A rental firm needs a hand-pushed pallet stretch wrapper with a battery-powered film lift. Its customers wrap mixed loads in warehouses and yard sheds without fixed machines. An operator walks it round the pallet while the film moves up and down. Users change weekly, get little training, knock the cart into pallets and fit whatever film they have. Hire staff must be able to replace worn or bent items with ordinary tools.

It works on level, dry concrete at 5 to 40 °C, in dust. The film must follow the load closely down to the pallet. The operator needs an emergency stop within reach, and the cart must not tip at any film tension that it can set. This is a middle-priced product.

The maker is a general machine builder with sawing, sheet-metal work, machining, welding and assembly. Its suppliers offer castings, mouldings, extrusions, forgings, coatings, rubber, springs and electronics.

| Need | Target or limit |
|---|---|
| Volume | 150 a year |
| Film | 500 mm wide, core bore 50 or 76 mm, roll up to 130 mm across |
| Load on film holder and lift | 17 kg |
| Film's lower edge, lowest | 90 mm above floor or less |
| Film's upper edge, highest | 1,800 mm or more |
| Lift speed | adjustable, top speed at least 4.5 m/min |
| Film stretch | 20 to 50%, set by hand |
| Electrical | 24 V, 120 W lift drive |
| Lift running time per charge | 2.5 h |
| Width, in aisles | 650 mm at most |
| Length, on the delivery van | 1,200 mm at most |
| Height in use, under doors | 2,500 mm at most |
| Mass without film | 140 kg at most |
| Grip height | 800 to 1,150 mm |
| Drop of the film if its suspension fails | 150 mm at most |

**Design reasoning**

**What the film does to the cart**

Two loads matter. The first is 17 kg on the film holder. The second is the film's pull, which acts sideways, at any height, in directions from straight aft to square across the cart. The pull is the harder one, because the cart must stay narrow. It sets the mast, the carriage guides and the most that the film brake may give.

**A frame that sinks through the deck**

The film has to come below 90 mm, but castors with 100 mm wheels put the deck at 136 mm. So the film frame must pass through the deck. If the frame stood square to the cart, the roll would hang 168 mm off the centreline on the pallet side, where it helps the film to tip the cart. The opening would also take the place of the far front castor.

I turn the frame by 45 degrees. The roll then hangs ahead of the mast, 19 mm from the centreline, and the film leaves at the cart's edge. The deck needs a slot 200 mm wide, which leaves 19 mm on each side of the frame's floor. The slot leaves the far front castor on a horn of the 8 mm base plate, so a bent 25 mm square tube runs round the slot's end and ties the horn to the rest.

**Mast and counterweight**

The mast has two 50 x 50 x 2 columns, 170 mm apart, joined at foot and head. I size mast and guides for a film pull of 130 N, though the brake's stop ends it at about 91 N. With the film at its highest, 130 N acts 1.64 m above the foot. That is 213 N m, or about 51 MPa at a corner for a diagonal pull on the front column alone. Fatigue at its slots and welds has still to be worked out.

The rear column carries a counterweight of about 25 kg. The motor could lift the carriage without it: about 24 kg plus 17 kg is 400 N. But the counterweight cuts the weight to be raised to about 155 N, and it is at the bottom when the film is at the top, just when the cart is least stable. The mass limit has room for it.

**Lift drive**

A screw is the obvious rival to a chain. At 4.5 m/min a 4 mm pitch needs 1,125 rpm, while a 1.8 m screw with a 14 mm core whirls at about 530 rpm. One open 06B chain over a 12-tooth sprocket has no such limit.

The 120 W motor gives 0.41 N m at 2,800 rpm. A 60:1 worm at half efficiency makes that 12 N m, and at 18.4 mm radius 650 N. I allow 350 N for the load and the friction of both sliders. Speed is 46.7 rpm x 114.3 mm = 5.3 m/min. The worm holds the load without a brake.

The control board limits the torque to 15.8 N m; the gearbox bears 17. If the carriage jams, its strand sees 860 + 245 = 1,105 N, an eighth of the chain's 9 kN. Both strands then bend the 14 mm shaft with 1,350 N x 9.7 mm = 13 N m, or 48 MPa, and about 70 MPa with the torque.

**Letting the carriage come down**

The chain can only pull, so the carriage descends by its own 230 N. A film pull of 130 N, straight aft and 278 mm off the column's axis, twists it with 36 N m. Across the 44 mm flats of the column that makes two forces of 820 N. Sliding plates with a friction of 0.2 would hold back 330 N, and the carriage would hang.

It therefore runs on eight acetal rollers, 22 mm across on 6 mm pins, which bring the drag to about 90 N. The counterweight sees no film pull and slides on plain polyethylene guides.

**If the chain breaks**

Each slider has a sprung pawl that the chain's pull holds off. When the chain goes slack, the pawl drops into a row of slots in its column, 100 mm apart. Below the lowest slot the carriage has about 100 mm to its rubber buffer. The carriage's pawl also opens a switch that stops lowering when the frame lands on something. A second switch feels the counterweight's strand and stops raising if the weight sticks.

**Film holder and brake**

The core sits between two cones on ball bearings. Steps on the cones take both bores. Ribs on the lower cone bite into the core, so the drag needs no end thrust. Raising the upper cone by 23 mm frees a roll from both 10 mm spigots. The frame's nearest edge is 79 mm from the roll's axis, so rolls up to 150 mm fit.

The film wraps half of a rubber roller 80 mm across. A laminate shoe brakes a 60 mm steel drum on that roller. The knob's hub meets the brake block when the spring is pressed by 8 mm, which gives 24.2 N/mm x 8 mm, or about 194 N. With a friction of 0.45 that is 2.6 N m, or 65 N in the film. The roll's own drag of 0.9 N m adds 15 N on a full roll and 26 N near the core, so the film pulls with 91 N at most.

**Ballast and brake stop**

Without ballast the cart's 123 kg, or 1,207 N, would bear down 193 mm ahead of the rear axle and 240 mm inside the line of the far wheels. The film at its highest pulls at 1.78 m. I estimate that it would tip the cart at 131 N straight aft, with the pedal down, and at 163 N square across. Between these directions one wheel would lift at about 100 N.

Three 20 mm plates on the nose of the deck add 8.3 kg, 677 mm ahead of the rear axle. That is 55 N m more against a pull aft, so the cart tips at about 162 N aft and 173 N across, and the first wheel lifts at about 120 N. The plates end 6 mm ahead of the opened battery cover.

With 13 mm of spring travel the brake could still reach 132 N. The nut on the knob's stud is therefore locked where the hub stops the knob at 8 mm, or 91 N.

**Making 150 a year**

This volume doesn't pay for moulds or dies. Nearly half of the pieces are laser-cut, and many of these folded, with inner radii mostly equal to the sheet's thickness and most holes cut in the same run. Cones and guide rollers are turned from acetal bar. The columns are tube made from galvanised strip, because its smooth faces are the slideway; their weld seams get zinc paint. Most welded groups are powder-coated and loose brackets zinc-plated. Castors, gearmotor, chain, switches, knobs and batteries are bought, so hire staff can reorder them.

**Leads**

The motor lead runs down inside the rear column and the handle's lead inside a rail. A cable chain beside the mast serves the photocell, which finds the top of the load, and the slack-chain switch. These leads cross under the deck in a sheet duct to the battery box.

**Building and servicing**

The column caps are flush with the tubes, so both sliders drop on from above before the head plate closes the mast. The chain is hung next, then the complete film frame goes on with four screws. Handle, batteries and cover come last. One knob opens the hinged cover, and the charging socket stays reachable with it shut. One grip slides 116 mm under a clamping lever. The other is fixed, next to the lift rocker.

**Check against the brief**

- Film height: met. The limit switches stop it at 73 mm or lower and at 2,012 mm or higher, against 90 and 1,800 mm.
- Volume: met, since no piece needs a mould or die of its own.
- Film: met for 500 mm width, both bores and rolls up to 150 mm. The 17 kg is a strength only; a film roll that heavy would not fit.
- Load of 17 kg: met by the lift, with 650 N against 350 N; the holder's strength has to be worked out and the holder proof-loaded.
- Lift speed: met, up to 5.3 m/min against 4.5, set by a knob.
- Electrical: met, 24 V and 120 W.
- Running time: to be tested. At 350 N the motor draws about 3.5 A, or 8.8 Ah in 2.5 h. New batteries hold 17 Ah, but cold and age cut that, so the test needs a worn pair at 5 °C. At constant full torque, 6.5 A, even a new battery would fall short, since it gives its 17 Ah only at a small current; that duty would need larger ones.
- Width: met, 566 of 650 mm with the front castors turned out.
- Length: met, 1,025 of 1,200 mm with the grip raised.
- Height: met, 2,254 of 2,500 mm at the clamp rod's knob with carriage and rod raised.
- Mass: the pieces and leads add up to about 131 kg with the ballast, and the overspeed catch must keep within the 9 kg left. To be weighed.
- Grip height: met, 922 mm fixed and 922 to 1,034 mm sliding, within 800 to 1,150 mm.
- Stretch of 20 to 50%: to be tested with common films. The brake's stop leaves 80 N on a full roll, which may not bring a thick or stiff film to 50%: on 23 µm film it is only 7 MPa. If it falls short, the wheels must stand wider to allow more pull.
- Drop: missed. If the chain breaks, it is about 100 mm by geometry, which has to be tested, since the pawl must enter a 14 mm slot while falling. Stopping 41 kg then takes up about 40 J, for which pawl, pivot and the column's 2 mm wall have to be worked out. The pawls don't answer a stripped gear or key, because the chain then stays taut; a heavy load would run down against the counterweight. The carriage needs a second catch on the front column, tripped by overspeed whatever the chain does; its trip speed has to be worked out so that the film stops within 150 mm.
- Tipping: to be tested. I estimate 162 N with the film at its highest, against about 91 N at most. One wheel may already lift at about 120 N, because the cart is narrow. That pull has to be measured in all directions from aft to square across, and the nut on the brake knob's stud locked so that the film's pull stays safely below it.
- Emergency stop: met, on top of the handle, beside the sliding grip.
- Repair with ordinary tools: met for the bolted groups. Pressed bearings are changed with their roller, and a bent mast or handle is replaced whole.
- Price: not costed; it has to be before release.
- Dust, 5 to 40 °C: not shown. Chain and brake drum lie open and the guide rollers aren't sealed, so lift drag and film pull have to be measured dusty, cold and warm.
- Knocks: not shown. The deck's edge stands only 2 mm outside the second idler. The film frame must be calculated for a blow, or get a bumper.
- Little training: to be tried with new users.

**Still to be drawn**

The model that follows lacks one thing, and it can't be released without it:

- overspeed catch

design.py (build123d, millimetres) builds the pieces and their assembly, and ends with product, the parts list, where each made piece names the folder of its shop programs. Its other words: bodies: what moves as one, the first standing still; joins: how the copies of a body hold; joints: a tree, each at 0 in the pose drawn; stops: copies that meet at the end of a range; couples: gears, screws, belts and cables; followers: pushed along until they touch; rolls: how it runs on the floor; springs: their two ends; cables: drawn only; order: each copy with the way it comes from, and how far; show: about six seconds of the product at work; along: threaded on before the wire is fixed; carries: the load of its use; yearly: how many are made in a year; spec: the ratings, loads, sizes and flows of such a product; drives: what moves each axis; tools: tool points with their payload; unit: two parts of one bought reducer or screw. Part 1 of 4:

FILE: design.py
"""Hand-pushed pallet stretch wrapper with a battery lift.

x points to the operator, y to the pallet, z up; the origin is on the floor under the front column.
The film frame and its brackets are drawn in axes turned by FILM_TURN, the handle in axes that lean with it.
"""
import math
from functools import cache

from build123d import *


# ---------------------------------------------------------------- chassis
WHEEL_D, WHEEL_W, RIM_D = 100, 32, 82
CASTOR_H, CASTOR_PLATE, CASTOR_HOLES, TRAIL = 128, (100, 80, 3), (80, 60), 35
AXLE_DROP = CASTOR_H - WHEEL_D / 2
FORK_GAP, FORK_T, AXLE_D = 38, 2.5, 10
PEDAL_PIVOT, PEDAL_SWING = (47, -14), 13
FRONT_CASTORS = [(-322, -198), (-322, 198)]
REAR_CASTORS = [(240, -238), (240, 238)]
BASE_T = 8
DECK = CASTOR_H + BASE_T
NOSE_X, NOSE_R, TAIL_X, SLOT_W = -217, 280, 295, 200
NOSE_COUNT, NOSE_SCREWS = 3, [(-440, -100), (-440, 60)]  # ballast on the deck's nose
CABLE_HOLE = 24
RIB, RIB_WALL, RIB_X, RIB_R, RIB_BEND, RIB_LEGS = 25, 2, -266, 140, 135, (386, 50)  # under the deck, round the slot's end
DUCT_X, DUCT_Y, DUCT, DUCT_T, DUCT_FLANGE = 218, -24, (140, 280, 33), 1.5, 19  # covers the cables under the deck
DUCT_SCREWS = [(i * 45, j * (DUCT[1] / 2 + 12)) for i in (-1, 1) for j in (-1, 1)]

# ---------------------------------------------------------------- mast
COLUMN, COLUMN_WALL, COLUMN_R, COLUMN_PITCH = 50, 2, 3, 170  # precision tube EN 10305-5 from galvanised strip, +-0.3
MAST_T, HEAD_Z = 8, 1990
COLUMN_L = HEAD_Z - DECK - 2 * MAST_T
CATCH_SLOT, CATCH_R, CATCH_Z, CATCH_PITCH, CATCH_COUNT = (12, 14), 2.5, 495, 100, 15  # those of the front column
MAST_FOOT = (-58, 215, 62)  # front, rear, half width
MAST_SCREWS = [(x, y) for x in (0, 85, 190) for y in (-46, 46)]
CAP_SCREWS, CAP_PORT, CAP_PORT_D = [(-11, -11), (-11, 11)], (11, 0), 14
CAPS = [Location((0, 0, HEAD_Z - MAST_T), (0, 0, 90)), Location((COLUMN_PITCH, 0, HEAD_Z - MAST_T))]
HEAD_SCREWS = [tuple((cap * Pos(*p)).position)[:2] for cap in CAPS for p in CAP_SCREWS]
HEAD_TOP = HEAD_Z + MAST_T
STOP_OFF, BUFFER_D, BUFFER_H = 42, 25, 30  # buffers and limit switches, behind the columns and the box
BUFFERS, FOOT_BUFFERS = [(-4, STOP_OFF), (COLUMN_PITCH + 4, STOP_OFF)], [(-STOP_OFF, 0), (COLUMN_PITCH - 4, -STOP_OFF)]
SWITCHES = [Location((20, 55, HEAD_Z), (0, 0, 90)), Location((70, 0, DECK + MAST_T), (180, 0, 0))]  # both read the carriage
SWITCH_SIZE, SWITCH_HOLES, SWITCH_SINK, SWITCH_PIVOT, SWITCH_ARM, SWITCH_SWING, SWITCH_ROLLER = (34, 16, 18), 23, 5, -10, 36, 50, (12, 4)
SENSOR_PLUG = (9, 14)  # M8
SWITCH_SCREWS = [[tuple((s * Pos(k * SWITCH_HOLES / 2, 0)).position)[:2] for k in (-1, 1)] for s in SWITCHES]
LEAD_Y, LEAD_TIES = 46, (60, 130)  # the top switch's lead is tied to the head plate
CHANNEL_X, CHANNEL_Y, CHANNEL_W, CHANNEL_DEEP, CHANNEL_T = 198, 93, 54, 46, 2
CHANNEL_L, CHANNEL_TAB, CHANNEL_SCREW = HEAD_Z - DECK, 28, 16
TIE_SLOT, TIE_PITCH, TIE_TOP, TIE_COUNT = (10, 16), 100, 1900, 17

# ---------------------------------------------------------------- lift drive
CHAIN_PITCH, CHAIN_PIN, CHAIN_ROLLER, CHAIN_H = 9.525, 3.28, 6.35, 8.26  # ISO 606 06B-1
CHAIN_INNER, CHAIN_LINK, CHAIN_W, END_LINKS, PIN_HOLE = 5.72, 8.53, 13.5, 6, 3.4
TEETH, TOOTH_W, SPROCKET_OD, SPROCKET_HUB, SPROCKET_L = 12, 5.3, 40.2, 25, 22
PITCH_R = CHAIN_PITCH / 2 / math.sin(math.pi / TEETH)
GEAR_RATIO, GEAR_CENTRES, GEAR_FOOT, GEAR_HUB, GEAR_FLANGE = 60, 30, 40, 63, 54  # size 030 worm gearbox
GEAR_HOLES, GEAR_LUG, GEAR_W, SUNK_D, NUT_PLATE = (54, 44), 5.5, 56, 13.5, (13, 10, 6)
DRIVE_X, DRIVE_Y, DRIVE_Z = COLUMN_PITCH / 2, -55, HEAD_TOP + GEAR_FOOT
GEAR_SCREWS = [(DRIVE_X + i * GEAR_HOLES[0] / 2, DRIVE_Y + j * GEAR_HOLES[1] / 2) for i in (-1, 1) for j in (-1, 1)]
MOTOR_D, MOTOR_SHIELD, MOTOR_CAN, MOTOR_L = 78, 18, 102, 127
SHAFT_D, SHAFT_PLAY, SHAFT_STUB, SHOULDER_D, SHOULDER_L = 14, 0.02, 14.5, 18, 7
SHOULDER_Z = SHAFT_STUB + GEAR_HUB
SPROCKET_Z = SHOULDER_Z + SHOULDER_L
SHAFT_L = SPROCKET_Z + SPROCKET_L + 4.5
SHAFT_Y = DRIVE_Y - GEAR_HUB / 2 - SHAFT_STUB
KEY_W, KEY_L, KEY_DEEP = 5, 16, 3  # DIN 6885
KEYS = [SHAFT_STUB + GEAR_HUB / 2, SPROCKET_Z + SPROCKET_L / 2]
COLLAR_D, COLLAR_L, COLLAR_BORE = 32, 20, 16
CHAIN_Y, CHAIN_WAY = SHAFT_Y + SPROCKET_Z + TOOTH_W / 2, (11.5, 17.5)
GUARD_W, GUARD_H, GUARD_T, GUARD_FOOT, GUARD_Y = 54, 67, 2, 21, (-25, 22)
GUARD_SCREWS = [(DRIVE_X + k * (GUARD_W / 2 + 13), 0) for k in (-1, 1)]
FEELER_PIVOT, FEELER_ARM, FEELER_ROLLER, FEELER_SWING = -6, 12, (12, 22), 40  # under the head a switch feels the counterweight's strand
FEELER_Y, FEELER_MIDDLE, FEELER_HOLES = 12, 10, (9, 21)  # its body and screws lie behind its pivot
CHAIN_SWITCH = Pos(DRIVE_X + PITCH_R + (CHAIN_H + FEELER_ROLLER[0]) / 2, FEELER_Y, HEAD_Z)
CHAIN_SWITCH_SCREWS = [(CHAIN_SWITCH.position.X + x, FEELER_Y) for x in FEELER_HOLES]
CIRCLIPS = {10: (9.6, 1.8, 3.3), 14: (13.4, 2.1, 3.5), 15: (14.3, 2.2, 3.6)}  # DIN 471: groove, width, lug
GROOVE_W, END_THREAD = 1.1, 14

# ---------------------------------------------------------------- sliders
SLIDER, SLIDER_H, SLIDER_T, SLIDER_SEAM = 116, 297, 3, 34  # the welded seams
CARRIAGE_Z, WEIGHT_Z = 641, 1204
TIE_RODS = [(i * 48, j * 48) for i in (-1, 1) for j in (-1, 1)]
GUIDE_T, UPPER_T, GUIDE_FLANGE, GUIDE_HOLE, GUIDE_FIT, GUIDE_R = 12, 10, 8, COLUMN + 0.6, SLIDER - 2 * SLIDER_T - 0.6, 4
CARRIAGE_HOLE = COLUMN + 1.4  # the carriage runs on its rollers, and its guides stand clear of the column
GUIDE_RELIEFS, GUIDE_NOTCH = [(i * 24, j * 24) for i in (-1, 1) for j in (-1, 1)], (23, 6, 3)  # y, radius, depth
CAGE_T, CAGE_SCREW, CAGE_SINK, RUNNER_D, RUNNER_L, RUNNER_PIN, RUNNER_PLAY = 12, 39.5, 11.4, 22, 44, (6, 60), 0.2  # guide rollers in the carriage
RUNNER_AT, CAGES = (COLUMN + RUNNER_D) / 2 + RUNNER_PLAY, (GUIDE_T - GUIDE_FLANGE + CAGE_T, SLIDER_H - UPPER_T - CAGE_T)
CAGE_SCREWS = [[(k * CAGE_SCREW, way * k * CAGE_SCREW) for k in (-1, 1)] for way in (-1, 1)]  # from below, from above
LID_T, LID_HOLE = 6, 54
BALLAST, BALLAST_T, BALLAST_COUNT, NOTCHED_COUNT, BALLAST_HOLE, BALLAST_CORNER = 108.6, 20, 9, 4, 56, 23  # the full plates end 21 under the fall catch, room for +1.3 on each
BALLAST_LEVELS, FOAM_T, FOAM_COUNT = [GUIDE_T - GUIDE_FLANGE + k * BALLAST_T for k in range(BALLAST_COUNT + NOTCHED_COUNT + 1)], 8, 4
FOAM_PITCH = (SLIDER_H - UPPER_T - BALLAST_LEVELS[-1]) / FOAM_COUNT
SLAB_T, SLAB_W, SLAB_H, SLAB_R, SLAB_TAP = 25, 115, 250, 10, 14
SLAB_X = COLUMN_PITCH - SLIDER / 2
ANCHOR_W, ANCHOR_T, ANCHOR_PIN, ANCHOR_END = 12, 8, 27, 4.5
PAWL_X, PAWL_Z, WEIGHT_PAWL_Z, PAWL_BORE, PAWL_SWING = 44, 232, 261, 8.1, 14  # a fall catch in each slider
PAWL_PLATE, PAWL_T, PIVOT_L, WASHER_T = 8, 7.5, 10, 1.6  # ground to thickness, the pawl keeps 0.7 to 1.1 of end play on its pivot and 1.1 in its link
PAWL_TAIL, PAWL_EYE, PAWL_ROOF, PAWL_NOSE, PAWL_LEG, PAWL_SEAT = DRIVE_X - PITCH_R - PAWL_X, 4.3, 9, (-24, -34.5), -26, -2
PAWL_WALL, PAWL_OFF, PAWL_WINDOW = SLIDER / 2 - SLIDER_T - PAWL_X, (PIVOT_L + WASHER_T) / 2, (12, 23)
PAWL_BLOCK, PAWL_BLOCK_ENDS, PAWL_STEP, PAWL_SCREWS, PAWL_SINK = (25, 30), (-56, 25), 10, (-46, -22), (14, 9)
PAWL_SCREW_Y = PAWL_OFF + (PAWL_BLOCK[1] - PAWL_STEP) / 2  # from the chain's plane
PAWL_SPRING = dict(wire=1.1, outer=11, active_coils=5, free_length=26, fitted_length=PAWL_WALL - PAWL_SEAT)
SLACK_SIZE, SLACK_END, SLACK_REACH, SLACK_TRAVEL, SLACK_GAP = (16, 34, 24), 7, 9, 6, 0.5  # slack-chain switch under the carriage's pawl
SLACK_Z, SLACK_SCREWS = PAWL_Z - PAWL_EYE - SLACK_GAP - SLACK_REACH, [(-10, -17), (-22, -17)]
LOOP_PLATE_T, LOOP_EDGE, LOOP_Z = 2, 11, 300  # carries the cable chain's moving end
LOOP_SCREWS = [(23, 225), (23, 250)]
LOOP_END, LOOP_HOLES, LOOP_FIXED_Z, LOOP_SAG = (16, 24, 40), 20, 1810, 45  # 1600 between the mouths; the bottom stop needs 1540
LIFT_UP = HEAD_Z - BUFFER_H - (CARRIAGE_Z + SLIDER_H + LID_T)
LIFT_DOWN = CARRIAGE_Z - GUIDE_FLANGE - LID_T - (DECK + MAST_T + BUFFER_H)

# ---------------------------------------------------------------- film frame, in its own turned axes
FILM_TURN, ROLL_X, ROLL_Y = 45, -195, 168
FILM_W, FILM_D, FILM_Z, CORE_D, CORE_BORE, CORE_L = 500, 124, 515, 68, 50.4, 530
FRAME_W, FRAME_Y, FRAME_T, FRAME_SIDE, FRAME_LIP = 260, 88, 3, 35, 32
FLOOR_Z, FLOOR_T, FLOOR_H, FRAME_TOP, TOP_T = 472, 4, 24, 1072, 6  # the upstands stay under the lowest film's edge
FRAME_Z = FLOOR_Z + FLOOR_H
FRAME_H = FRAME_TOP - FRAME_Z
PLATE_X, PLATE_FRONT, PLATE_BACK = FRAME_W / 2 + 1, 2 * ROLL_Y - FRAME_Y + 1, FRAME_Y - 1
EAR_X, EAR_W, EAR_H, EAR_SCREW, EAR_R = 77, 30, 57, 38, 8
BRACKETS = [CARRIAGE_Z - GUIDE_FLANGE - LID_T, CARRIAGE_Z + SLIDER_H]
EAR_SCREWS = [(k * EAR_X, z + EAR_SCREW) for z in BRACKETS for k in (-1, 1)]
COVER_W, COVER_Z, COVER_H, COVER_T, WINDOW = 122, 510, 554, 1.5, (84, 490)
COVER_SCREWS = [(k * 53, z) for z in (542, 792, 1042) for k in (-1, 1)]
TOP_SCREWS = [(x, FRAME_Y + 20) for x in (-100, 0, 100)]
ARM_SCREWS, ARM_SCREW_Z = [ROLL_Y - 62, ROLL_Y + 62], 15
FRAME_PORT, SMALL_PORT = (106, 1000), 12
GLAND_AT, GLAND_PLATE, GLAND_SCREWS = (7, 135), (72, 30, 2), 56
EYE_AT, EYE_SIZE, EYE_HOLES = Location((140, 112, 0), (0, 0, 90 - FILM_TURN)), (20, 31, 11), 25.4
EYE_SCREWS, HOOD_SCREWS = [(-6, k * EYE_HOLES / 2) for k in (-1, 1)], [(x, 35) for x in (-8, 4)]
HOOD_X, HOOD_Y, HOOD_H, HOOD_T = (-14, 10), (-18, 22, 43), 22, 3  # the roof's end, the upright, the foot's end
HOLDER_D, HOLDER_T, HOLDER_BOSS, HOLDER_BORE, HOLDER_H, HOLDER_SEAT, HOLDER_GAP, SPIGOT_L = 82, 5, 36, 21, 17, 10, 9, 10
SPIGOT_R, DRAG_D, DRAG_RING, DRAG_PIN, DRAG_PIN_X = (25.6, 23.5), 70, 50, (4, 10), 30  # a sprung pad drags under the lower holder
DRAG_PIN_SEAT = DRAG_PIN[0] - 0.02  # reamed under size, to grip the ISO 2338 m6 pin
CORE_RIBS, RIB_CREST, FLUTE_W = 6, 26.4, 6  # the lower cone's ribs bite into the core
FLUTES = [(25, 7, HOLDER_H - HOLDER_T), (37.6, 5, 4)]  # between the ribs, for cores of 50 and 76: root radius, degrees from a rib to the flute's centre, floor
WAVE_OD, WAVE_ID, WAVE_T, WAVE_H = 41.6, 35, 0.5, 2
LOWER_HOLDER = FLOOR_Z + FLOOR_T + HOLDER_GAP
UPPER_HOLDER = LOWER_HOLDER + 2 * HOLDER_H + CORE_L
SMALL_BEARING, LARGE_BEARING, SEAT_GRIP = (10, 26, 8), (15, 32, 9), 0.012  # 6000, 6002 in N7 seats
PIN_D, PIN_TAP, PIN_COLLAR, JOURNAL = 14, 10, HOLDER_GAP + HOLDER_SEAT - SMALL_BEARING[2], 11.5
ROD_D, ROD_L, ROD_THREAD, ROD_RELIEF = 12, 150, 10, (4.6, 2)
ROD_Z = UPPER_HOLDER - HOLDER_SEAT + SMALL_BEARING[2]
BOSS_D, BOSS_H, BOSS_SPIGOT, BOSS_BORE, BOSS_SCREW = 25, 24, 18, 12.1, 13
IDLER_EDGE = 15
ROLLER_AT, IDLERS = (-30, 170), [(x, PLATE_FRONT - IDLER_EDGE) for x in (-42, 136)]  # the film wraps half the roller between them, and leaves the second at the deck's edge
ROLLER_Z, ROLLER_L, ROLLER_D, ROLLER_WALL, ROLLER_BORE, RUBBER_D = 495, 530, 70, 3, 65, 80
IDLER_D, IDLER_WALL, RUBBER_Z, RUBBER_L, BOND = 32, 4, ROLLER_Z + 1, ROLLER_L - 4, 0.05
AXLE_Z = FLOOR_Z + FLOOR_T
AXLE_L = FRAME_TOP - AXLE_Z
HUB_FLANGE, HUB_SPIGOT, HUB_GRIP, HUB_BORE = 5, 20, 0.09, 25
DRUM_D, DRUM_TOP, DRUM_SEAT = 60, FRAME_TOP - 1.5, 12.5  # film brake
DRUM_L = DRUM_TOP - ROLLER_Z - ROLLER_L
IDLER_BAR, IDLER_SEATS, ROLLER_BAR, ROLLER_SEATS = 12, (ROLLER_Z, ROLLER_Z + ROLLER_L - SMALL_BEARING[2]), 18, (ROLLER_Z - HUB_FLANGE, DRUM_TOP - DRUM_SEAT)
IDLER_CLIPS, ROLLER_CLIPS = ([low - 1.4, high + bearing[2] + 0.1] for (low, high), bearing in ((IDLER_SEATS, SMALL_BEARING), (ROLLER_SEATS, LARGE_BEARING)))
AXLE_FLOAT = 1  # the upper bearing locates, the lower one floats
BRAKE_X, BRAKE_SIZE, BRAKE_WAY, BRAKE_WALL, BRAKE_IN = 4, (115, 40, 25), 18, 13, 3  # the last is the knob's way in, until its hub stops it on the block
BRAKE_R, BRAKE_TAP, BRAKE_SCREWS = 5.5, 12, [(x, k * 14.5) for x in (12, 88) for k in (-1, 1)]
BRAKE_Z, SHOE, SHOE_L = FRAME_TOP - BRAKE_WAY / 2, BRAKE_WAY - 0.3, 50
BRAKE_SPRING = dict(wire=2.6, outer=16, active_coils=8, free_length=45, fitted_length=40)
SPRING_X = ROLLER_AT[0] + DRUM_D / 2 + SHOE_L
SEAT_X = SPRING_X + BRAKE_SPRING["fitted_length"]

# ---------------------------------------------------------------- handle, in its own leaning axes
HANDLE_X, HANDLE_LEAN, HANDLE_L, HANDLE_FOOT_T = 264, 15, 826, 8
RAIL, RAIL_WALL, RAIL_R, RAIL_Y = (50, 50), 2, 3, 85
BAR_L, BAR_H, BAR_T, BAR_SCREWS = 2 * RAIL_Y - RAIL[1], 32, 2, (-48, 48)
BRACE_Z, BRACE_H, VENT_D = 297, 120, 6
HANDLE_FOOT, HANDLE_SCREWS = (-37, 31, 114), [(x, y) for x in (-24, 18) for y in (-48, 48)]
WIRE_PORT, RIVET_NUT = (22, HANDLE_L - 16), (11, 12.2)
GRIP_Z, GRIP_D, GRIP_L, GRIP_TUBE, GRIP_TUBE_L = HANDLE_L - 20, 30, 120, 22, 124
GRIP_PLATE_W, GRIP_PLATE_T, GRIP_PLATE_Z, GRIP_RISE, LEVER_Z, GUIDE_SCREW_Z, RAIL_SLOT = 44, 6, 590, 116, 738, 599, 7.2
GRIP_SLOT, GUIDE_PIN, GUIDE_PIN_Z, GUIDE_GROOVE = 8.4, 8, LEVER_Z + 80, 3.8  # pin and lever stud guide the plate at every height
GRIP_PAD_H, GRIP_PAD_TOP = 56, HANDLE_L - 4  # carries the fixed grip's moment into the rail's corners
CLEAT_Z, CLEAT_H, CLEAT_REACH, CLEAT_ROOT, CLEAT_MOUTH, CLEAT_T = 330, 74, 62, 18, 32, 2
CLEAT_FOOT, CLEAT_SCREWS = 32, [(20, -24), (20, 24)]  # from the rail's front face
RAIL_FACE = RAIL_Y + RAIL[1] / 2
PANEL_T, STOP_HOLE, ROCKER_CUT, ROCKERS, POT_Y = 2, 22.3, (19.2, 13), (-26, RAIL_Y), 26  # the lift rocker lies under the right thumb
LAMP_D, LAMP_L = 8, 18  # battery lamp, in the panel's middle

# ---------------------------------------------------------------- battery box
BOX_X, BOX_Y, BOX_L, BOX_W, BOX_H, BOX_T, BOX_R = -216, -198, 476, 164, 180, 1.5, 10
BOX_TAB, BOX_KNOB = (30, 40), (BOX_L + 17, 12)
HINGE_AXIS, HINGE_W, HINGE_LEAF, HINGE_T, HINGE_SCREW, HINGES = 8.5, 60, 36, 8, (24, 16), (-44, 44)
HINGE_YS = [y + k * HINGE_SCREW[1] for y in HINGES for k in (-1, 1)]
BATTERY, BATTERY_X, POLE_AT, PAD_T, PAD_FREE = (181, 77, 167), 132, (78, 26), 4, 6  # all inside the box
TRAY_X, TRAY_W, TRAY_T, TRAY_LIP, TRAY_WALL = (10, 470), 158, 1.5, 15, 60
STRAP_W, STRAP_T, STRAP_FOOT, STRAP_HOLE, STRAP_SCREW = 30, 2, 26, 7, BATTERY[0] / 2 + 18
STRAP_HALF, STRAP_H = BATTERY[0] / 2 + STRAP_T + 0.7, PAD_T + BATTERY[2] + STRAP_T
STRAP_SCREWS = [(BATTERY_X + i * STRAP_SCREW, j * BATTERY[1] / 2) for i in (-1, 1) for j in (-1, 1)]
TRAY_SCREW, TRAY_PORT, SOCKET_AT, FUSE_AT = (392, -60), (402, 50), (-30, 36), (-58, 36)
BOX_NOTCH = (54, 50)  # socket and fuse stand out through it
BOARD, BOARD_X, BOARD_LIFT = (120, 120, 1.6), 318, 10
BOARD_HOLES = [(i * 55, j * 55) for i in (-1, 1) for j in (-1, 1)]
PLUGS = dict(battery=(-25, -53, 12), motor=(22, -53, 17), charger=(42, -53, 13), handle=(-24, 53, 9), limits=(8, 53, 9), carriage=(32, 53, 9))  # their mouths

# ---------------------------------------------------------------- holes in the base
CASTOR_SCREWS = [(x + i * CASTOR_HOLES[0] / 2, y + j * CASTOR_HOLES[1] / 2) for x, y in FRONT_CASTORS + REAR_CASTORS for i in (-1, 1) for j in (-1, 1)]  # from below, ending under the deck's face
CHANNEL_AT = (CHANNEL_X + CHANNEL_SCREW, CHANNEL_Y)
BASE_TAPS = {
    8: CASTOR_SCREWS + MAST_SCREWS + NOSE_SCREWS + [(HANDLE_X + x, y) for x, y in HANDLE_SCREWS],
    6: [CHANNEL_AT] + [(BOX_X + x, BOX_Y + y) for x, y in STRAP_SCREWS + [TRAY_SCREW]],
    5: [(BOX_X - HINGE_AXIS - HINGE_SCREW[0], BOX_Y + y) for y in HINGE_YS] + [(BOX_X + BOX_KNOB[0], BOX_Y + BOX_KNOB[1])] + [(DUCT_X + x, DUCT_Y + y) for x, y in DUCT_SCREWS],
}
BASE_PORTS = [(COLUMN_PITCH, 0), (HANDLE_X, -RAIL_Y), (CHANNEL_X - 26, CHANNEL_Y), (BOX_X + TRAY_PORT[0], BOX_Y + TRAY_PORT[1])]
HEAD_TAPS, FOOT_TAPS = {6: BUFFERS + GUARD_SCREWS, 4: SWITCH_SCREWS[0] + CHAIN_SWITCH_SCREWS}, {6: FOOT_BUFFERS, 4: SWITCH_SCREWS[1]}
GLAND_TAPS, HOOD_TAPS = [(GLAND_AT[0] + k * GLAND_SCREWS / 2, GLAND_AT[1]) for k in (-1, 1)], [tuple((EYE_AT * Pos(*p)).position)[:2] for p in HOOD_SCREWS]
TOP_TAPS = {4: GLAND_TAPS + HOOD_TAPS}
CLEAR = {3: 3.4, 4: 4.5, 5: 5.5, 6: 6.6, 8: 9}
CLINCH, STANDOFF_D = {5: (6.4, 8.7, 2), 6: (8.7, 11, 4)}, 4.2  # shank, body, height

LOW = (Align.CENTER, Align.CENTER, Align.MIN)
HIGH = (Align.CENTER, Align.CENTER, Align.MAX)
UP, DOWN, FORE, AFT, NEAR, FAR = (0, 0, 1), (0, 0, -1), (-1, 0, 0), (1, 0, 0), (0, -1, 0), (0, 1, 0)


# ================================================================ sketching
def outline(*corners):
    """A face through corners (x, y), or (x, y, radius) where it is rounded."""
    points, turns, edges = [Vector(c[0], c[1]) for c in corners], [], []
    for k, (corner, p) in enumerate(zip(corners, points)):
        a, b = (points[k - 1] - p).normalized(), (points[(k + 1) % len(points)] - p).normalized()
        r, half = corner[2] if len(corner) > 2 else 0, math.radians(a.get_angle(b)) / 2
        back = r / math.tan(half)
        turns.append((p + a * back, p + (a + b).normalized() * (r / math.sin(half) - r), p + b * back) if r else (p, None, p))
    for (start, middle, end), following in zip(turns, turns[1:] + turns[:1]):
        if middle is not None:
            edges.append(Edge.make_three_point_arc(start, middle, end))
        if (following[0] - end).length > 1e-6:
            edges.append(Edge.make_line(end, following[0]))
    return Face(Wire(edges))


def folded(t, *path):
    """Section of a sheet t thick that lies left of a square-cornered path; a corner is (x, y), or (x, y, inner radius) if that isn't t."""
    points, right, left = [Vector(p[0], p[1]) for p in path], [], []
    ways = [(b - a).normalized() for a, b in zip(points, points[1:])]
    for corner, p, before, after in zip(path, points, ways[:1] + ways, ways + ways[-1:]):
        turn, r = round(before.cross(after).Z), corner[2] if len(corner) > 2 else t
        across = p + Vector(0, 0, t).cross(before + after if turn else before)
        right.append((p.X, p.Y, {1: r + t, 0: 0, -1: r}[turn]))
        left.append((across.X, across.Y, {1: r, 0: 0, -1: r + t}[turn]))
    return outline(*right, *left[::-1])


def spin(*profile):
    """Adds the body of revolution about z of a profile of (radius, z)."""
    revolve(Plane.XZ * outline(*profile), Axis.Z)


def drill(d, places, plane=Plane.XY, depth=None):
    """Holes square to a plane: through, or depth to each side of it."""
    with Locations(*[plane.location * Pos(*p) for p in places]):
        Hole(d / 2, depth)


def blind(d, depth, place):
    """A tapped blind hole that goes down from place, with the tap drill's run-out and point."""
    core = (d - {6: 1, 8: 1.25, 5: 0.8}[d]) / 2
    bore = outline((0, 0), (d / 2, 0), (d / 2, -depth), (core, -depth), (core, -depth - 3), (0, -depth - 3 - 0.6 * core))
    add(place * Solid.revolve(Plane.XZ * bore, 360, Axis.Z), mode=Mode.SUBTRACT)


def groove(d, z):
    """A DIN 471 groove for the circlip that stands on z."""
    add(Pos(0, 0, z - (GROOVE_W - 1) / 2) * (Solid.make_cylinder(d, GROOVE_W) - Solid.make_cylinder(CIRCLIPS[d][0] / 2, GROOVE_W)), mode=Mode.SUBTRACT)


def hexagon(flats, z, height):
    """Adds a hexagon with chamfered corners."""
    corner, edge = flats / math.sqrt(3), 0.06 * flats
    prism = Solid.extrude(Face(Wire.make_polygon([Vector(corner, 0, z).rotate(Axis.Z, 60 * k) for k in range(6)])), (0, 0, height))
    turned = outline((0, z), (flats / 2 - 0.05, z), (corner + 0.05, z + edge), (corner + 0.05, z + height - edge), (flats / 2 - 0.05, z + height), (0, z + height))
    add(prism & Solid.revolve(Plane.XZ * turned, 360, Axis.Z))


def socket(flats, top, depth):
    """Cuts a hexagon socket."""
    corners = [Vector(flats / math.sqrt(3), 0, top).rotate(Axis.Z, 60 * k) for k in range(6)]
    add(Solid.extrude(Face(Wire.make_polygon(corners)), (0, 0, -depth)), mode=Mode.SUBTRACT)


# ================================================================ chassis and mast
def make_base():
    with BuildPart() as base:
        with BuildSketch() as plan:
            add(outline((NOSE_X - NOSE_R, -NOSE_R, NOSE_R), (TAIL_X, -NOSE_R, 6), (TAIL_X, NOSE_R, 6), (NOSE_X - NOSE_R, NOSE_R, NOSE_R)))
            with Locations(Rot(0, 0, FILM_TURN) * Pos(ROLL_X + NOSE_R, ROLL_Y)):  # the film frame sinks through this slot
                SlotCenterToCenter(2 * NOSE_R, SLOT_W, mode=Mode.SUBTRACT)
            fillet([v for v in plan.vertices() if v.Y > NOSE_R - 1 and NOSE_X + 1 < v.X < TAIL_X - 10], 3)
        extrude(amount=BASE_T)
        drill(CABLE_HOLE, BASE_PORTS)
        for thread, places in BASE_TAPS.items():
            drill(thread, places)
    return base.part


def make_base_rib():
    """A bent tube that ties the horn beyond the slot to the deck; the origin is the middle of its bend."""
    with BuildPart() as rib:
        with BuildSketch(Plane((0, -RIB_R, 0), z_dir=FORE)) as section:
            RectangleRounded(RIB, RIB, RAIL_R)
            RectangleRounded(RIB - 2 * RIB_WALL, RIB - 2 * RIB_WALL, RAIL_R - RIB_WALL, mode=Mode.SUBTRACT)
        extrude(amount=-RIB_LEGS[0])
        revolve(section.sketch, -Axis.Z, RIB_BEND)
        extrude(section.sketch.rotate(Axis.Z, -RIB_BEND), RIB_LEGS[1])
    return rib.part


def make_nose_plate():
    """Ballast against the film's pull; it ends ahead of the opened battery cover."""
    with BuildPart() as plate:
        with BuildSketch():
            add(outline((-420, -185, 5), (-402, -185, 5), (-402, 80, 5), (-479, 80, 5), (-479, -80, 5), (-452, -140, 5)))
        extrude(amount=BALLAST_T)
        drill(CLEAR[8], NOSE_SCREWS)
    return plate.part


def make_cable_duct():
    """Its flanges, z = 0, lie under the base."""
    half, end, deep, bend = DUCT[0] / 2, DUCT[1] / 2, DUCT[2], 2 * DUCT_T
    with BuildPart() as duct:
        with BuildSketch(Plane.YZ):
            add(folded(DUCT_T, (-end - DUCT_FLANGE, -DUCT_T), (-end, -DUCT_T), (-end, -deep), (end, -deep), (end, -DUCT_T), (end + DUCT_FLANGE, -DUCT_T)))
        extrude(amount=half - bend, both=True)
        with BuildSketch(Plane.XZ):  # front and rear wall
            add(folded(DUCT_T, (-half, -1), (-half, -deep), (half, -deep), (half, -1)))
        extrude(amount=end - bend - DUCT_T, both=True)
        drill(CLEAR[5], DUCT_SCREWS)
    return duct.part


def make_mast_foot():
    front, rear, half = MAST_FOOT
    with BuildPart() as foot:
        with BuildSketch():
            add(outline((front, -half, 8), (rear, -half, 8), (rear, half, 8), (front + 40, half, 8), (front, half - 40, 8)))
        extrude(amount=MAST_T)
        drill(CLEAR[8], MAST_SCREWS)
        drill(CABLE_HOLE + 8, [(0, 0), (COLUMN_PITCH, 0)])  # cable way and drain
        for thread, places in FOOT_TAPS.items():
            drill(thread, places)
    return foot.part


def column(side):
    """The slots for the fall catch lie in the wall that faces the chain."""
    with BuildPart() as tube:
        with BuildSketch():
            RectangleRounded(COLUMN, COLUMN, COLUMN_R)
            RectangleRounded(COLUMN - 2 * COLUMN_WALL, COLUMN - 2 * COLUMN_WALL, COLUMN_R - COLUMN_WALL, mode=Mode.SUBTRACT)
        extrude(amount=COLUMN_L)
        with BuildSketch(Plane.YZ.offset(side * COLUMN / 2)):
            with Locations(*[(CHAIN_Y, CATCH_Z - DECK - MAST_T + k * CATCH_PITCH) for k in range(CATCH_COUNT)]):
                RectangleRounded(*CATCH_SLOT, CATCH_R)
        extrude(amount=-side * COLUMN_WALL, mode=Mode.SUBTRACT)
    return tube.part


def make_front_column():
    return column(1)


def make_rear_column():
    return column(-1)


def make_column_cap():
    with BuildPart() as cap:
        with BuildSketch():
            RectangleRounded(COLUMN, COLUMN, COLUMN_R)
        extrude(amount=MAST_T)
        drill(8, CAP_SCREWS)
        drill(CAP_PORT_D, [CAP_PORT])
    return cap.part


def make_head_plate():
    side, far, wing, (x, y) = COLUMN / 2, SLIDER / 2, DRIVE_Y - 33, SWITCH_SCREWS[0][1]
    with BuildPart() as head:
        with BuildSketch():
            add(outline((-side, -side, COLUMN_R), (DRIVE_X - 41, -side, 5), (DRIVE_X - 41, wing, 5), (DRIVE_X + 41, wing, 5), (DRIVE_X + 41, -side, 5),
                        (COLUMN_PITCH, -side, 4), (COLUMN_PITCH, side, 5), (CHANNEL_X, side, 10), (CHANNEL_X + CHANNEL_TAB, CHANNEL_Y - 15, 10),
                        (CHANNEL_X + CHANNEL_TAB, CHANNEL_Y + 17, 8), (CHANNEL_X, CHANNEL_Y + 17, 8), (CHANNEL_X - CHANNEL_DEEP, far, 20),
                        (x + 24, far, 8), (x + 10, y + 8, 6), (x - 10, y + 8, 6), (-15, far - 2, 8), (-side, side, 10)))
            with Locations(*[(DRIVE_X + k * PITCH_R, CHAIN_Y) for k in (-1, 1)]):  # ways of the chain, too narrow for a finger
                RectangleRounded(*CHAIN_WAY, 2, mode=Mode.SUBTRACT)
        extrude(amount=MAST_T)
        drill(CLEAR[8], HEAD_SCREWS)
        drill(CLEAR[6], [CHANNEL_AT] + [(x, LEAD_Y + 4) for x in LEAD_TIES])
        with Locations(*[Location((x, y, 0), (180, 0, 0)) for x, y in GEAR_SCREWS]):
            CounterSinkHole(CLEAR[6] / 2, SUNK_D / 2, counter_sink_angle=90)
        for thread, places in HEAD_TAPS.items():
            drill(thread, places)
    return head.part


def make_cable_channel():
    """Its web's outside is x = 0; the cable chain runs inside it."""
    half, bend = CHANNEL_W / 2, 2 * CHANNEL_T
    with BuildPart() as channel:
        with BuildSketch(Plane.XY.offset(bend)):
            add(folded(CHANNEL_T, (-CHANNEL_DEEP, -half), (0, -half), (0, half), (-CHANNEL_DEEP, half)))
        extrude(amount=CHANNEL_L - 2 * bend)
        with BuildSketch(Plane.XZ):  # a tab at each end
            add(folded(CHANNEL_T, (CHANNEL_TAB, CHANNEL_L), (-CHANNEL_T, CHANNEL_L), (-CHANNEL_T, 0), (CHANNEL_TAB, 0)))
        extrude(amount=half - 3 * bend / 2, both=True)
        with BuildSketch(Plane.XZ.offset(half)):  # slots for cable ties
            with Locations(*[(-CHANNEL_DEEP / 2 - 2, TIE_TOP - DECK - k * TIE_PITCH) for k in range(TIE_COUNT)]):
                RectangleRounded(*TIE_SLOT, 2)
        extrude(amount=-CHANNEL_T, mode=Mode.SUBTRACT)
        drill(CLEAR[6], [(CHANNEL_SCREW, 0)], depth=bend)
        drill(CLINCH[6][0], [(CHANNEL_SCREW, 0)], Plane.XY.offset(CHANNEL_L), bend)
        drill(CLEAR[3], [(0, LOOP_FIXED_Z - DECK + k * LOOP_HOLES / 2) for k in (-1, 1)], Plane.YZ, bend)
    return channel.part


def make_chain_guard():
    """Its roof stands so close that a slack chain can't jump a tooth."""
    half, flap = GUARD_W / 2, GUARD_Y[1] + 3 * GUARD_T
    with BuildPart() as guard:
        with BuildSketch(Plane.XZ.offset(-GUARD_Y[1])):
            add(folded(GUARD_T, (half + GUARD_FOOT, GUARD_T), (half, GUARD_T), (half, GUARD_H), (-half, GUARD_H), (-half, GUARD_T), (-half - GUARD_FOOT, GUARD_T)))
        extrude(amount=GUARD_Y[1] - GUARD_Y[0])
        with BuildSketch(Plane.YZ):  # a flap closes the far side, the gearbox the near one
            add(folded(GUARD_T, (flap, GUARD_T), (flap, GUARD_H), (GUARD_Y[1], GUARD_H)))
        extrude(amount=half - 3 * GUARD_T, both=True)
        drill(CLEAR[6], [(x - DRIVE_X, y) for x, y in GUARD_SCREWS])
    return guard.part


def make_nut_plate():
    """Lies in the gearbox's foot, where no spanner reaches; the walls keep it from turning."""
    with BuildPart() as plate:
        Box(*NUT_PLATE, align=LOW)
        Hole(3)
    return plate.part


def make_drive_shaft():
    r = (SHAFT_D - SHAFT_PLAY) / 2
    with BuildPart() as shaft:
        spin((0, 0), (r - 0.8, 0), (r, 0.8), (r, SHOULDER_Z), (SHOULDER_D / 2, SHOULDER_Z), (SHOULDER_D / 2, SPROCKET_Z), (r, SPROCKET_Z), (r, SHAFT_L - 0.8), (r - 0.8, SHAFT_L), (0, SHAFT_L))
        groove(SHAFT_D, SPROCKET_Z + SPROCKET_L + 0.1)
        blind(6, END_THREAD, Rot(180, 0, 0))
        with BuildSketch(Plane.YZ.offset(SHAFT_D / 2 - KEY_DEEP)):  # keyways for the worm wheel and the sprocket
            with Locations(*[(0, z) for z in KEYS]):
                SlotOverall(KEY_L, KEY_W, rotation=90)
        extrude(amount=KEY_DEEP, mode=Mode.SUBTRACT)
    return shaft.part


def make_shaft_collar():
    r, bore = COLLAR_D / 2, SHAFT_D / 2 + 0.1
    with BuildPart() as collar:
        spin((bore + 0.5, 0), (r - 0.5, 0), (r, 0.5), (r, COLLAR_L - 1), (r - 1, COLLAR_L), (CLEAR[6] / 2, COLLAR_L), (CLEAR[6] / 2, COLLAR_BORE), (bore, COLLAR_BORE), (bore, 0.5))
    return collar.part


# ================================================================ sliders
def slider_shell():
    half = SLIDER / 2
    extrude(folded(SLIDER_T, (-half, SLIDER_SEAM), (-half, -half), (half, -half), (half, SLIDER_SEAM)), SLIDER_H, dir=UP)


def make_slider_back():
    half = SLIDER / 2
    with BuildPart() as back:
        with BuildSketch():
            add(folded(SLIDER_T, (half, SLIDER_SEAM), (half, half), (-half, half), (-half, SLIDER_SEAM)))
        extrude(amount=SLIDER_H)
    return back.part


def catch_openings(side, z):
    """In the wall that faces the chain: the window for the pawl's tail, and the holes of block and spring peg."""
    wall = Plane.YZ.offset(side * SLIDER / 2)
    window = wall * Pos(CHAIN_Y, z + PAWL_ROOF + 1.5 - PAWL_WINDOW[1] / 2) * outline(*[(i * PAWL_WINDOW[0] / 2, j * PAWL_WINDOW[1] / 2, 1) for i, j in ((-1, -1), (1, -1), (1, 1), (-1, 1))])
    extrude(window, SLIDER_T, dir=(-side, 0, 0), mode=Mode.SUBTRACT)
    drill(STANDOFF_D, [(CHAIN_Y, z + PAWL_LEG)], wall, 2 * SLIDER_T)
    drill(CLEAR[8], [(CHAIN_Y + side * PAWL_SCREW_Y, z + screw) for screw in PAWL_SCREWS], Plane.YZ.offset(SLIDER / 2), 2 * SLIDER_T if side > 0 else None)


def make_carriage_shell():
    rear = Plane.YZ.offset(SLIDER / 2)
    with BuildPart() as shell:
        slider_shell()
        catch_openings(1, PAWL_Z)
        drill(CLINCH[5][0], LOOP_SCREWS, rear, 2 * SLIDER_T)
        drill(4, [(CHAIN_Y + y, SLACK_Z + z) for y, z in SLACK_SCREWS], rear, 2 * SLIDER_T)
    return shell.part


def make_weight_shell():
    with BuildPart() as shell:
        slider_shell()
        catch_openings(-1, WEIGHT_PAWL_Z)  # the driver passes through a pair of holes in the rear wall
    return shell.part


def guide_holes(window, screws, sunk):
    """The window is relieved for the tube's corners. The countersunk holes take the carriage's roller cages."""
    extrude(outline(*[(i * window / 2, j * window / 2, GUIDE_R) for i, j in ((-1, -1), (1, -1), (1, 1), (-1, 1))]), GUIDE_T, dir=UP, mode=Mode.SUBTRACT)
    drill(CLEAR[6], TIE_RODS + GUIDE_RELIEFS)
    for place in screws:
        with Locations(Pos(*place) * sunk):
            CounterSinkHole(CLEAR[5] / 2, CAGE_SINK / 2, counter_sink_angle=90)


def make_lower_guide(window=GUIDE_HOLE, screws=()):
    y, r, deep = GUIDE_NOTCH
    with BuildPart() as guide:
        with BuildSketch():
            RectangleRounded(SLIDER, SLIDER, 2 * SLIDER_T)
            with Locations((deep - r - SLIDER / 2, y)):  # notch on the chain's side
                Circle(r, mode=Mode.SUBTRACT)
        extrude(amount=GUIDE_FLANGE)
        with BuildSketch():  # spigot in the shell
            RectangleRounded(GUIDE_FIT, GUIDE_FIT, GUIDE_R)
        extrude(amount=GUIDE_T)
        guide_holes(window, screws, Rot(180, 0, 0))
    return guide.part


def make_upper_guide(window=GUIDE_HOLE, screws=()):
    with BuildPart() as guide:
        with BuildSketch():
            RectangleRounded(GUIDE_FIT, GUIDE_FIT, GUIDE_R)
        extrude(amount=UPPER_T)
        guide_holes(window, screws, Pos(0, 0, UPPER_T))
    return guide.part


def make_lower_carriage_guide():
    return make_lower_guide(CARRIAGE_HOLE, CAGE_SCREWS[0])


def make_upper_carriage_guide():
    return make_upper_guide(CARRIAGE_HOLE, CAGE_SCREWS[1])


def make_roller_cage():
    """Two of them, face to face at z = 0, hold the pins of four rollers. These take the film's twist and the frame's overhang off the guides."""
    pin, length = RUNNER_PIN
    with BuildPart() as cage:
        with BuildSketch():
            RectangleRounded(GUIDE_FIT, GUIDE_FIT, GUIDE_R)
            RectangleRounded(LID_HOLE, LID_HOLE, GUIDE_R, mode=Mode.SUBTRACT)
            for turn in (0, 90):
                RectangleRounded(2 * RUNNER_AT + RUNNER_D + 2, RUNNER_L + 1, 2, rotation=turn, mode=Mode.SUBTRACT)
        extrude(amount=-CAGE_T)
        with BuildSketch():  # seats of the pins
            with PolarLocations(RUNNER_AT, 4):
                SlotCenterToCenter(length - 1, pin, rotation=90)
        extrude(amount=-pin / 2, mode=Mode.SUBTRACT)
        drill(CLEAR[6], TIE_RODS)
        drill(CLEAR[5], CAGE_SCREWS[0])
        drill(5, CAGE_SCREWS[1])
    return cage.part


def make_guide_roller():
    r, bore, half = RUNNER_D / 2, RUNNER_PIN[0] / 2 + 0.05, RUNNER_L / 2
    with BuildPart() as roller:
        spin((bore + 0.5, -half), (r - 0.5, -half), (r, 0.5 - half), (r, half - 0.5), (r - 0.5, half), (bore + 0.5, half), (bore, half - 0.5), (bore, 0.5 - half))
    return roller.part


def make_weight_lid():
    with BuildPart() as lid:
        with BuildSketch():
            RectangleRounded(SLIDER, SLIDER, 2 * SLIDER_T)
            RectangleRounded(LID_HOLE, LID_HOLE, GUIDE_R, mode=Mode.SUBTRACT)
        extrude(amount=LID_T)
        drill(CLEAR[6], TIE_RODS)
    return lid.part


def ballast(t, notched):
    with BuildPart() as plate:
        with BuildSketch() as plan:
            Rectangle(BALLAST, BALLAST)
            chamfer(plan.vertices(), BALLAST_CORNER)  # clear of the tie rods
            RectangleRounded(BALLAST_HOLE, BALLAST_HOLE, 8, mode=Mode.SUBTRACT)
            if notched:  # clear of the fall catch
                with Locations((-COLUMN / 2, 0)):
                    Rectangle(BALLAST, BALLAST, align=Align.MAX, mode=Mode.SUBTRACT)
        extrude(amount=t)
    return plate.part


def make_ballast_plate():
    return ballast(BALLAST_T, False)


def make_notched_plate():
    return ballast(BALLAST_T, True)


def make_ballast_pad():
    """Squeezed by a good quarter under the upper guide, they keep the plates quiet. The plates' tolerance leaves 5 to 30 there: the fitter takes one pad for each 6."""
    return ballast(FOAM_T, True)


def make_weight_slab():
    """Round-edged flat bar; x = 0 lies on the slider's shell. The screws of the fall catch hold it from inside."""
    with BuildPart() as slab:
        with BuildSketch():
            RectangleRounded(SLAB_T, SLAB_W, SLAB_R, align=(Align.MAX, Align.CENTER))
        extrude(amount=SLAB_H)
        for z in PAWL_SCREWS:
            blind(8, SLAB_TAP, Location((0, CHAIN_Y - PAWL_SCREW_Y, WEIGHT_PAWL_Z + z), (0, 90, 0)))
    return slab.part


def make_chain_anchor():
    """Links the chain to the counterweight's pawl. A worn chain hangs the weight lower, until it lands on its buffer and the chain switch ends the stroke."""
    with BuildPart() as anchor:
        with Locations((0, ANCHOR_PIN / 2)):
            Box(ANCHOR_W, ANCHOR_PIN + 2 * ANCHOR_END, ANCHOR_T)
        drill(PIN_HOLE, [(0, 0), (0, ANCHOR_PIN)])
    return anchor.part


def swung(x, y, *radius):
    """Where a corner of the engaged pawl lies while the chain holds the pawl off."""
    return (*tuple(Vector(x, y).rotate(Axis.Z, PAWL_SWING))[:2], *radius)


def make_pawl(t=PAWL_T):
    """The chain's pull on the tail holds the nose off the column. Under 45 N the spring swings it into the next slot, where the load draws it further in."""
    (x, y), tip, tang = PAWL_NOSE, PAWL_TAIL + PAWL_EYE, PAWL_SEAT + 5
    with BuildPart() as pawl:
        with BuildSketch():
            add(outline((tip, -PAWL_EYE, 4), (tip, PAWL_EYE, 4), (16.5, PAWL_EYE, 2), (13.5, PAWL_ROOF, 2), (6, PAWL_ROOF), swung(-7, PAWL_ROOF), swung(PAWL_WALL - PAWL_BLOCK[0], PAWL_ROOF, 1),
                        swung(x + 6.5, y + 8.5, 4), swung(x, y + 2.5), swung(x, y), (PAWL_SEAT, swung(x + 13.3, y)[1], 2),
                        (PAWL_SEAT, PAWL_LEG - 2), (tang, PAWL_LEG - 2, 1), (tang, PAWL_LEG + 2, 1), (PAWL_SEAT, PAWL_LEG + 2), (PAWL_SEAT, -13, 4), (15, -PAWL_EYE, 5)))
        extrude(amount=t)
        drill(PAWL_BORE, [(0, 0)])
        drill(PIN_HOLE, [(PAWL_TAIL, 0)])
    return pawl.part


def pawl_block():
    """In the pawl's axes. The roof of its step stops the pawl both ways: the tail under the chain's pull, the heel under a caught slider."""
    (deep, wide), (low, high) = PAWL_BLOCK, PAWL_BLOCK_ENDS
    with Locations((PAWL_WALL, low, PAWL_STEP - PAWL_OFF)):
        Box(deep, high - low, wide, align=(Align.MAX, Align.MIN, Align.MAX))
        Box(deep, PAWL_ROOF - low, PAWL_STEP, align=(Align.MAX, Align.MIN, Align.MAX), mode=Mode.SUBTRACT)
    drill(6, [(0, 0)])


def make_pawl_block():
    with BuildPart() as block:
        pawl_block()
        drill(8, [(y, -PAWL_SCREW_Y) for y in PAWL_SCREWS], Plane.YZ)
    return block.part


def make_weight_pawl_block():
    with BuildPart() as block:
        pawl_block()
        with Locations(*[Location((PAWL_WALL - PAWL_BLOCK[0], y, -PAWL_SCREW_Y), (0, -90, 0)) for y in PAWL_SCREWS]):
            CounterBoreHole(CLEAR[8] / 2, PAWL_SINK[0] / 2, PAWL_SINK[1])
    return block.part


def coil(wire, outer, fitted_length, **_):
    """A compression spring, drawn as the tube that it fills when fitted."""
    with BuildPart() as spring:
        Cylinder(outer / 2, fitted_length, align=LOW)
        Hole(outer / 2 - wire)
    return spring.part


def make_pawl_spring():
    return coil(**PAWL_SPRING)


def make_loop_plate():
    """Beyond the shell it ends at the link's mouth, so that the chain can curve away from there."""
    near, low = (v - LOOP_EDGE for v in LOOP_SCREWS[0])
    side, mouth, top = LOOP_END[1] / 2 + 1, LOOP_Z - LOOP_END[2] / 2, LOOP_Z + LOOP_END[2] / 2
    with BuildPart() as plate:
        with BuildSketch():
            add(outline((near, low, 6), (SLIDER / 2, low, 6), (SLIDER / 2, mouth, 6), (CHANNEL_Y + side, mouth, 3), (CHANNEL_Y + side, top, 3), (CHANNEL_Y - side, top, 3),
                        (CHANNEL_Y - side, SLIDER_H, 4), (near, SLIDER_H, 6)))
        extrude(amount=LOOP_PLATE_T)
        drill(CLEAR[5], LOOP_SCREWS)
        drill(CLEAR[3], [(CHANNEL_Y, LOOP_Z + k * LOOP_HOLES / 2) for k in (-1, 1)])
    return plate.part


def make_carriage_bracket():
    """Closes the front slider and reaches out to the film frame with two ears."""
    corner, outer, bend = SLIDER / math.sqrt(2), EAR_X + EAR_W / 2, FRAME_Y - LID_T - EAR_R
    waist, square = (corner + outer - bend + 4) / 2, Plane.XY.rotated((0, 0, -FILM_TURN))
    right = [(corner, 0, 6), (waist, corner - waist, 6), (outer, bend - 4), (outer, bend), (corner - bend, bend)]
    with BuildPart() as bracket:
        with BuildSketch():
            add(outline((0, -corner, 6), *right, (0, corner, 6), *[(-c[0], *c[1:]) for c in right[::-1]]))
            RectangleRounded(LID_HOLE, LID_HOLE, GUIDE_R, rotation=FILM_TURN, mode=Mode.SUBTRACT)
        extrude(amount=LID_T)
        drill(CLEAR[6], TIE_RODS, square)
        for x in (-EAR_X, EAR_X):
            with BuildSketch(Plane.YZ.offset(x)):
                add(folded(LID_T, (bend, 0), (FRAME_Y, 0, EAR_R), (FRAME_Y, EAR_H)))
            extrude(amount=EAR_W / 2, both=True)
        fillet(bracket.edges().filter_by(Axis.Y).group_by(Axis.Z)[-1], 8)
        with BuildSketch(Plane.XZ.offset(-FRAME_Y)):  # slots take up the slider's height
            with Locations(*[(k * EAR_X, EAR_SCREW) for k in (-1, 1)]):
                SlotCenterToCenter(2.5, CLEAR[6], rotation=90)
        extrude(amount=LID_T, mode=Mode.SUBTRACT)
    return bracket.part

# ================================================================ film frame
def make_film_frame():
    half, bend = FRAME_W / 2, 2 * FRAME_T
    with BuildPart() as frame:
        with BuildSketch():
            add(folded(FRAME_T, (-half, FRAME_Y + FRAME_SIDE), (-half, FRAME_Y), (half, FRAME_Y), (half, FRAME_Y + FRAME_SIDE)))
        extrude(amount=FRAME_H - bend)
        with Locations(*[(k * (half - FRAME_T / 2), FRAME_Y + FRAME_SIDE, FRAME_H) for k in (-1, 1)]):  # the sides run up to the top plate
            Box(FRAME_T, FRAME_SIDE - bend - FRAME_T, bend, align=(Align.CENTER, Align.MAX, Align.MAX))
        with BuildSketch(Plane.YZ):  # lip for the top plate
            add(folded(FRAME_T, (FRAME_Y + FRAME_LIP, FRAME_H), (FRAME_Y, FRAME_H), (FRAME_Y, FRAME_H - bend)))
        extrude(amount=half - bend - FRAME_T, both=True)
        back = Plane.XZ.offset(-FRAME_Y).shift_origin((0, FRAME_Y, -FRAME_Z))
        with BuildSketch(back):  # opening behind the cover
            with Locations((0, COVER_Z + COVER_H / 2)):
                RectangleRounded(*WINDOW, 10)
        extrude(amount=-FRAME_T, mode=Mode.SUBTRACT)
        drill(CLINCH[6][0], EAR_SCREWS, back, bend)
        drill(3, COVER_SCREWS, back, bend)
        drill(SMALL_PORT, [FRAME_PORT], back, bend)
        drill(CLINCH[6][0], TOP_SCREWS, Plane.XY.offset(FRAME_H), bend)
    return frame.part


def idler_ear():
    """Corners of the ear that carries the second idler out over the mouth of the deck's slot."""
    x, y = IDLERS[1]
    return [(x + IDLER_EDGE, y - IDLER_EDGE, 10), (x + IDLER_EDGE, y + IDLER_EDGE, IDLER_EDGE)]


def make_frame_floor():
    bend, ear = 2 * FLOOR_T, PLATE_FRONT - 2 * IDLER_EDGE
    with BuildPart() as floor:
        with BuildSketch(Plane.XZ.offset(-PLATE_FRONT)):  # both ends turned up
            add(folded(FLOOR_T, (-PLATE_X, FLOOR_H), (-PLATE_X, 0), (PLATE_X, 0), (PLATE_X, FLOOR_H)))
        extrude(amount=PLATE_FRONT - PLATE_BACK - bend)
        with Locations((PLATE_X - bend, ear - bend)):  # the upstand ends short of the ear
            Box(bend, PLATE_FRONT, FLOOR_H, align=Align.MIN, mode=Mode.SUBTRACT)
        with BuildSketch():
            add(outline((PLATE_X - bend, ear), *idler_ear(), (PLATE_X - bend, PLATE_FRONT)))
        extrude(amount=FLOOR_T)
        with BuildSketch(Plane.YZ):  # and the back
            add(folded(FLOOR_T, (PLATE_BACK, FLOOR_H), (PLATE_BACK, 0), (PLATE_BACK + bend, 0)))
        extrude(amount=PLATE_X - bend - 1, both=True)
        drill(CLEAR[6], IDLERS + [ROLLER_AT])
        drill(CLINCH[6][0], [(y, ARM_SCREW_Z) for y in ARM_SCREWS], Plane.YZ.offset(-PLATE_X), bend)
    return floor.part


def make_frame_top():
    with BuildPart() as top:
        with BuildSketch():
            add(outline((PLATE_X, PLATE_BACK, 6), (PLATE_X, PLATE_FRONT - 2 * IDLER_EDGE, 6), *idler_ear(), (-PLATE_X, PLATE_FRONT, 10), (ROLL_X - 34, ROLL_Y, 22), (-PLATE_X, PLATE_BACK, 10)))
        extrude(amount=TOP_T)
        drill(CLEAR[6], IDLERS + [ROLLER_AT] + TOP_SCREWS)
        drill(CLEAR[5], [(BRAKE_X + x, ROLLER_AT[1] + y) for x, y in BRAKE_SCREWS])
        drill(BOSS_SPIGOT + 0.3, [(ROLL_X, ROLL_Y)])
        drill(27, [GLAND_AT])  # room for the gland's nut
        for thread, places in TOP_TAPS.items():
            drill(thread, places)
    return top.part


def make_gland_plate():
    with BuildPart() as plate:
        with BuildSketch():
            RectangleRounded(*GLAND_PLATE[:2], 5)
        extrude(amount=GLAND_PLATE[2])
        drill(16.2, [(0, 0)])
        drill(CLEAR[4], [(k * GLAND_SCREWS / 2, 0) for k in (-1, 1)])
    return plate.part


def make_photocell_bracket():
    roof, upright, foot = HOOD_Y
    with BuildPart() as bracket:
        with BuildSketch(Plane.YZ.offset(HOOD_X[0])):
            add(folded(HOOD_T, (foot, HOOD_T), (upright, HOOD_T), (upright, HOOD_H), (roof, HOOD_H)))
        extrude(amount=HOOD_X[1] - HOOD_X[0])
        fillet(bracket.edges().filter_by(Axis.Z).group_by(Axis.Y)[0] + bracket.edges().filter_by(Axis.Z).group_by(Axis.Y)[-1], 3)
        drill(CLEAR[4], HOOD_SCREWS)
        drill(3, EYE_SCREWS)
    return bracket.part


def make_frame_cover():
    half = COVER_W / 2
    with BuildPart() as cover:
        with BuildSketch():
            add(outline((-half, 0, 5), (half, 0, 5), (half, COVER_H, 20), (-half, COVER_H, 5)))
        extrude(amount=COVER_T)
        drill(CLEAR[3], [(x, z - COVER_Z) for x, z in COVER_SCREWS])
    return cover.part


def make_roll_arm():
    root = -PLATE_X - 2 * FLOOR_T
    with BuildPart() as arm:
        with BuildSketch():
            add(outline((root, PLATE_BACK), (root, PLATE_FRONT), (root - 16, PLATE_FRONT, 15), (ROLL_X - 50, ROLL_Y, 32), (root - 16, PLATE_BACK, 15)))
        extrude(amount=FLOOR_T)
        with BuildSketch(Plane.XZ.offset(-PLATE_FRONT)):
            add(folded(FLOOR_T, (root, 0), (-PLATE_X, 0), (-PLATE_X, FLOOR_H)))
        extrude(amount=PLATE_FRONT - PLATE_BACK)
        fillet(arm.edges().filter_by(Axis.X).group_by(Axis.Z)[-1], 4)
        drill(CLEAR[6], [(ROLL_X, ROLL_Y)])
        drill(DRAG_PIN_SEAT, [(ROLL_X + DRAG_PIN_X, ROLL_Y)])
        drill(CLEAR[6], [(y, ARM_SCREW_Z) for y in ARM_SCREWS], Plane.YZ)
    return arm.part


def make_holder_hub():
    """Its boss is knurled for the cone."""
    r, boss, seat = HOLDER_D / 2, (HOLDER_BOSS + 0.1) / 2, (SMALL_BEARING[1] - SEAT_GRIP) / 2
    with BuildPart() as hub:
        spin((seat + 0.5, 0), (r - 1, 0), (r, 1), (r, HOLDER_T), (boss, HOLDER_T), (boss, HOLDER_H - 1), (boss - 0.6, HOLDER_H), (HOLDER_BORE / 2, HOLDER_H), (HOLDER_BORE / 2, HOLDER_SEAT), (seat, HOLDER_SEAT), (seat, 0.5))
    return hub.part


def cone_body(*spigot):
    """spigot: (radius, height over the shoulder) of its corners under the tip."""
    bore, step = HOLDER_BOSS / 2, HOLDER_H - HOLDER_T
    spin((bore + 0.8, 0), (40, 0), (40, 2), (37, step), *[(r, step + z) for r, z in spigot], (SPIGOT_R[1], step + SPIGOT_L), (bore, step + SPIGOT_L), (bore, 0.8))


def make_holder_cone():
    """The tapered spigot centres a core of 50 bore, the cone one of 76."""
    with BuildPart() as cone:
        cone_body((SPIGOT_R[0], 0))
    return cone.part


def flute(root, start):
    """The way of the cutter from one rib to the next."""
    with BuildSketch(mode=Mode.PRIVATE) as way:
        SlotArc(Edge.make_circle(root + FLUTE_W / 2, start_angle=start, end_angle=360 / CORE_RIBS - start), FLUTE_W)
    return way.sketch


def make_ribbed_cone():
    """Its straight ribs key the core, so the drag needs no thrust: they bear 2 N m or more in a bore up to 51.2. A core of 76 sits 8 lower, on the outer ones."""
    with BuildPart() as cone:
        cone_body((RIB_CREST, 0), (RIB_CREST, SPIGOT_L / 2))
        for root, start, floor in FLUTES:
            with BuildSketch(Plane.XY.offset(floor)):
                with PolarLocations(0, CORE_RIBS):
                    add(flute(root, start))
            extrude(amount=HOLDER_H, mode=Mode.SUBTRACT)
    return cone.part
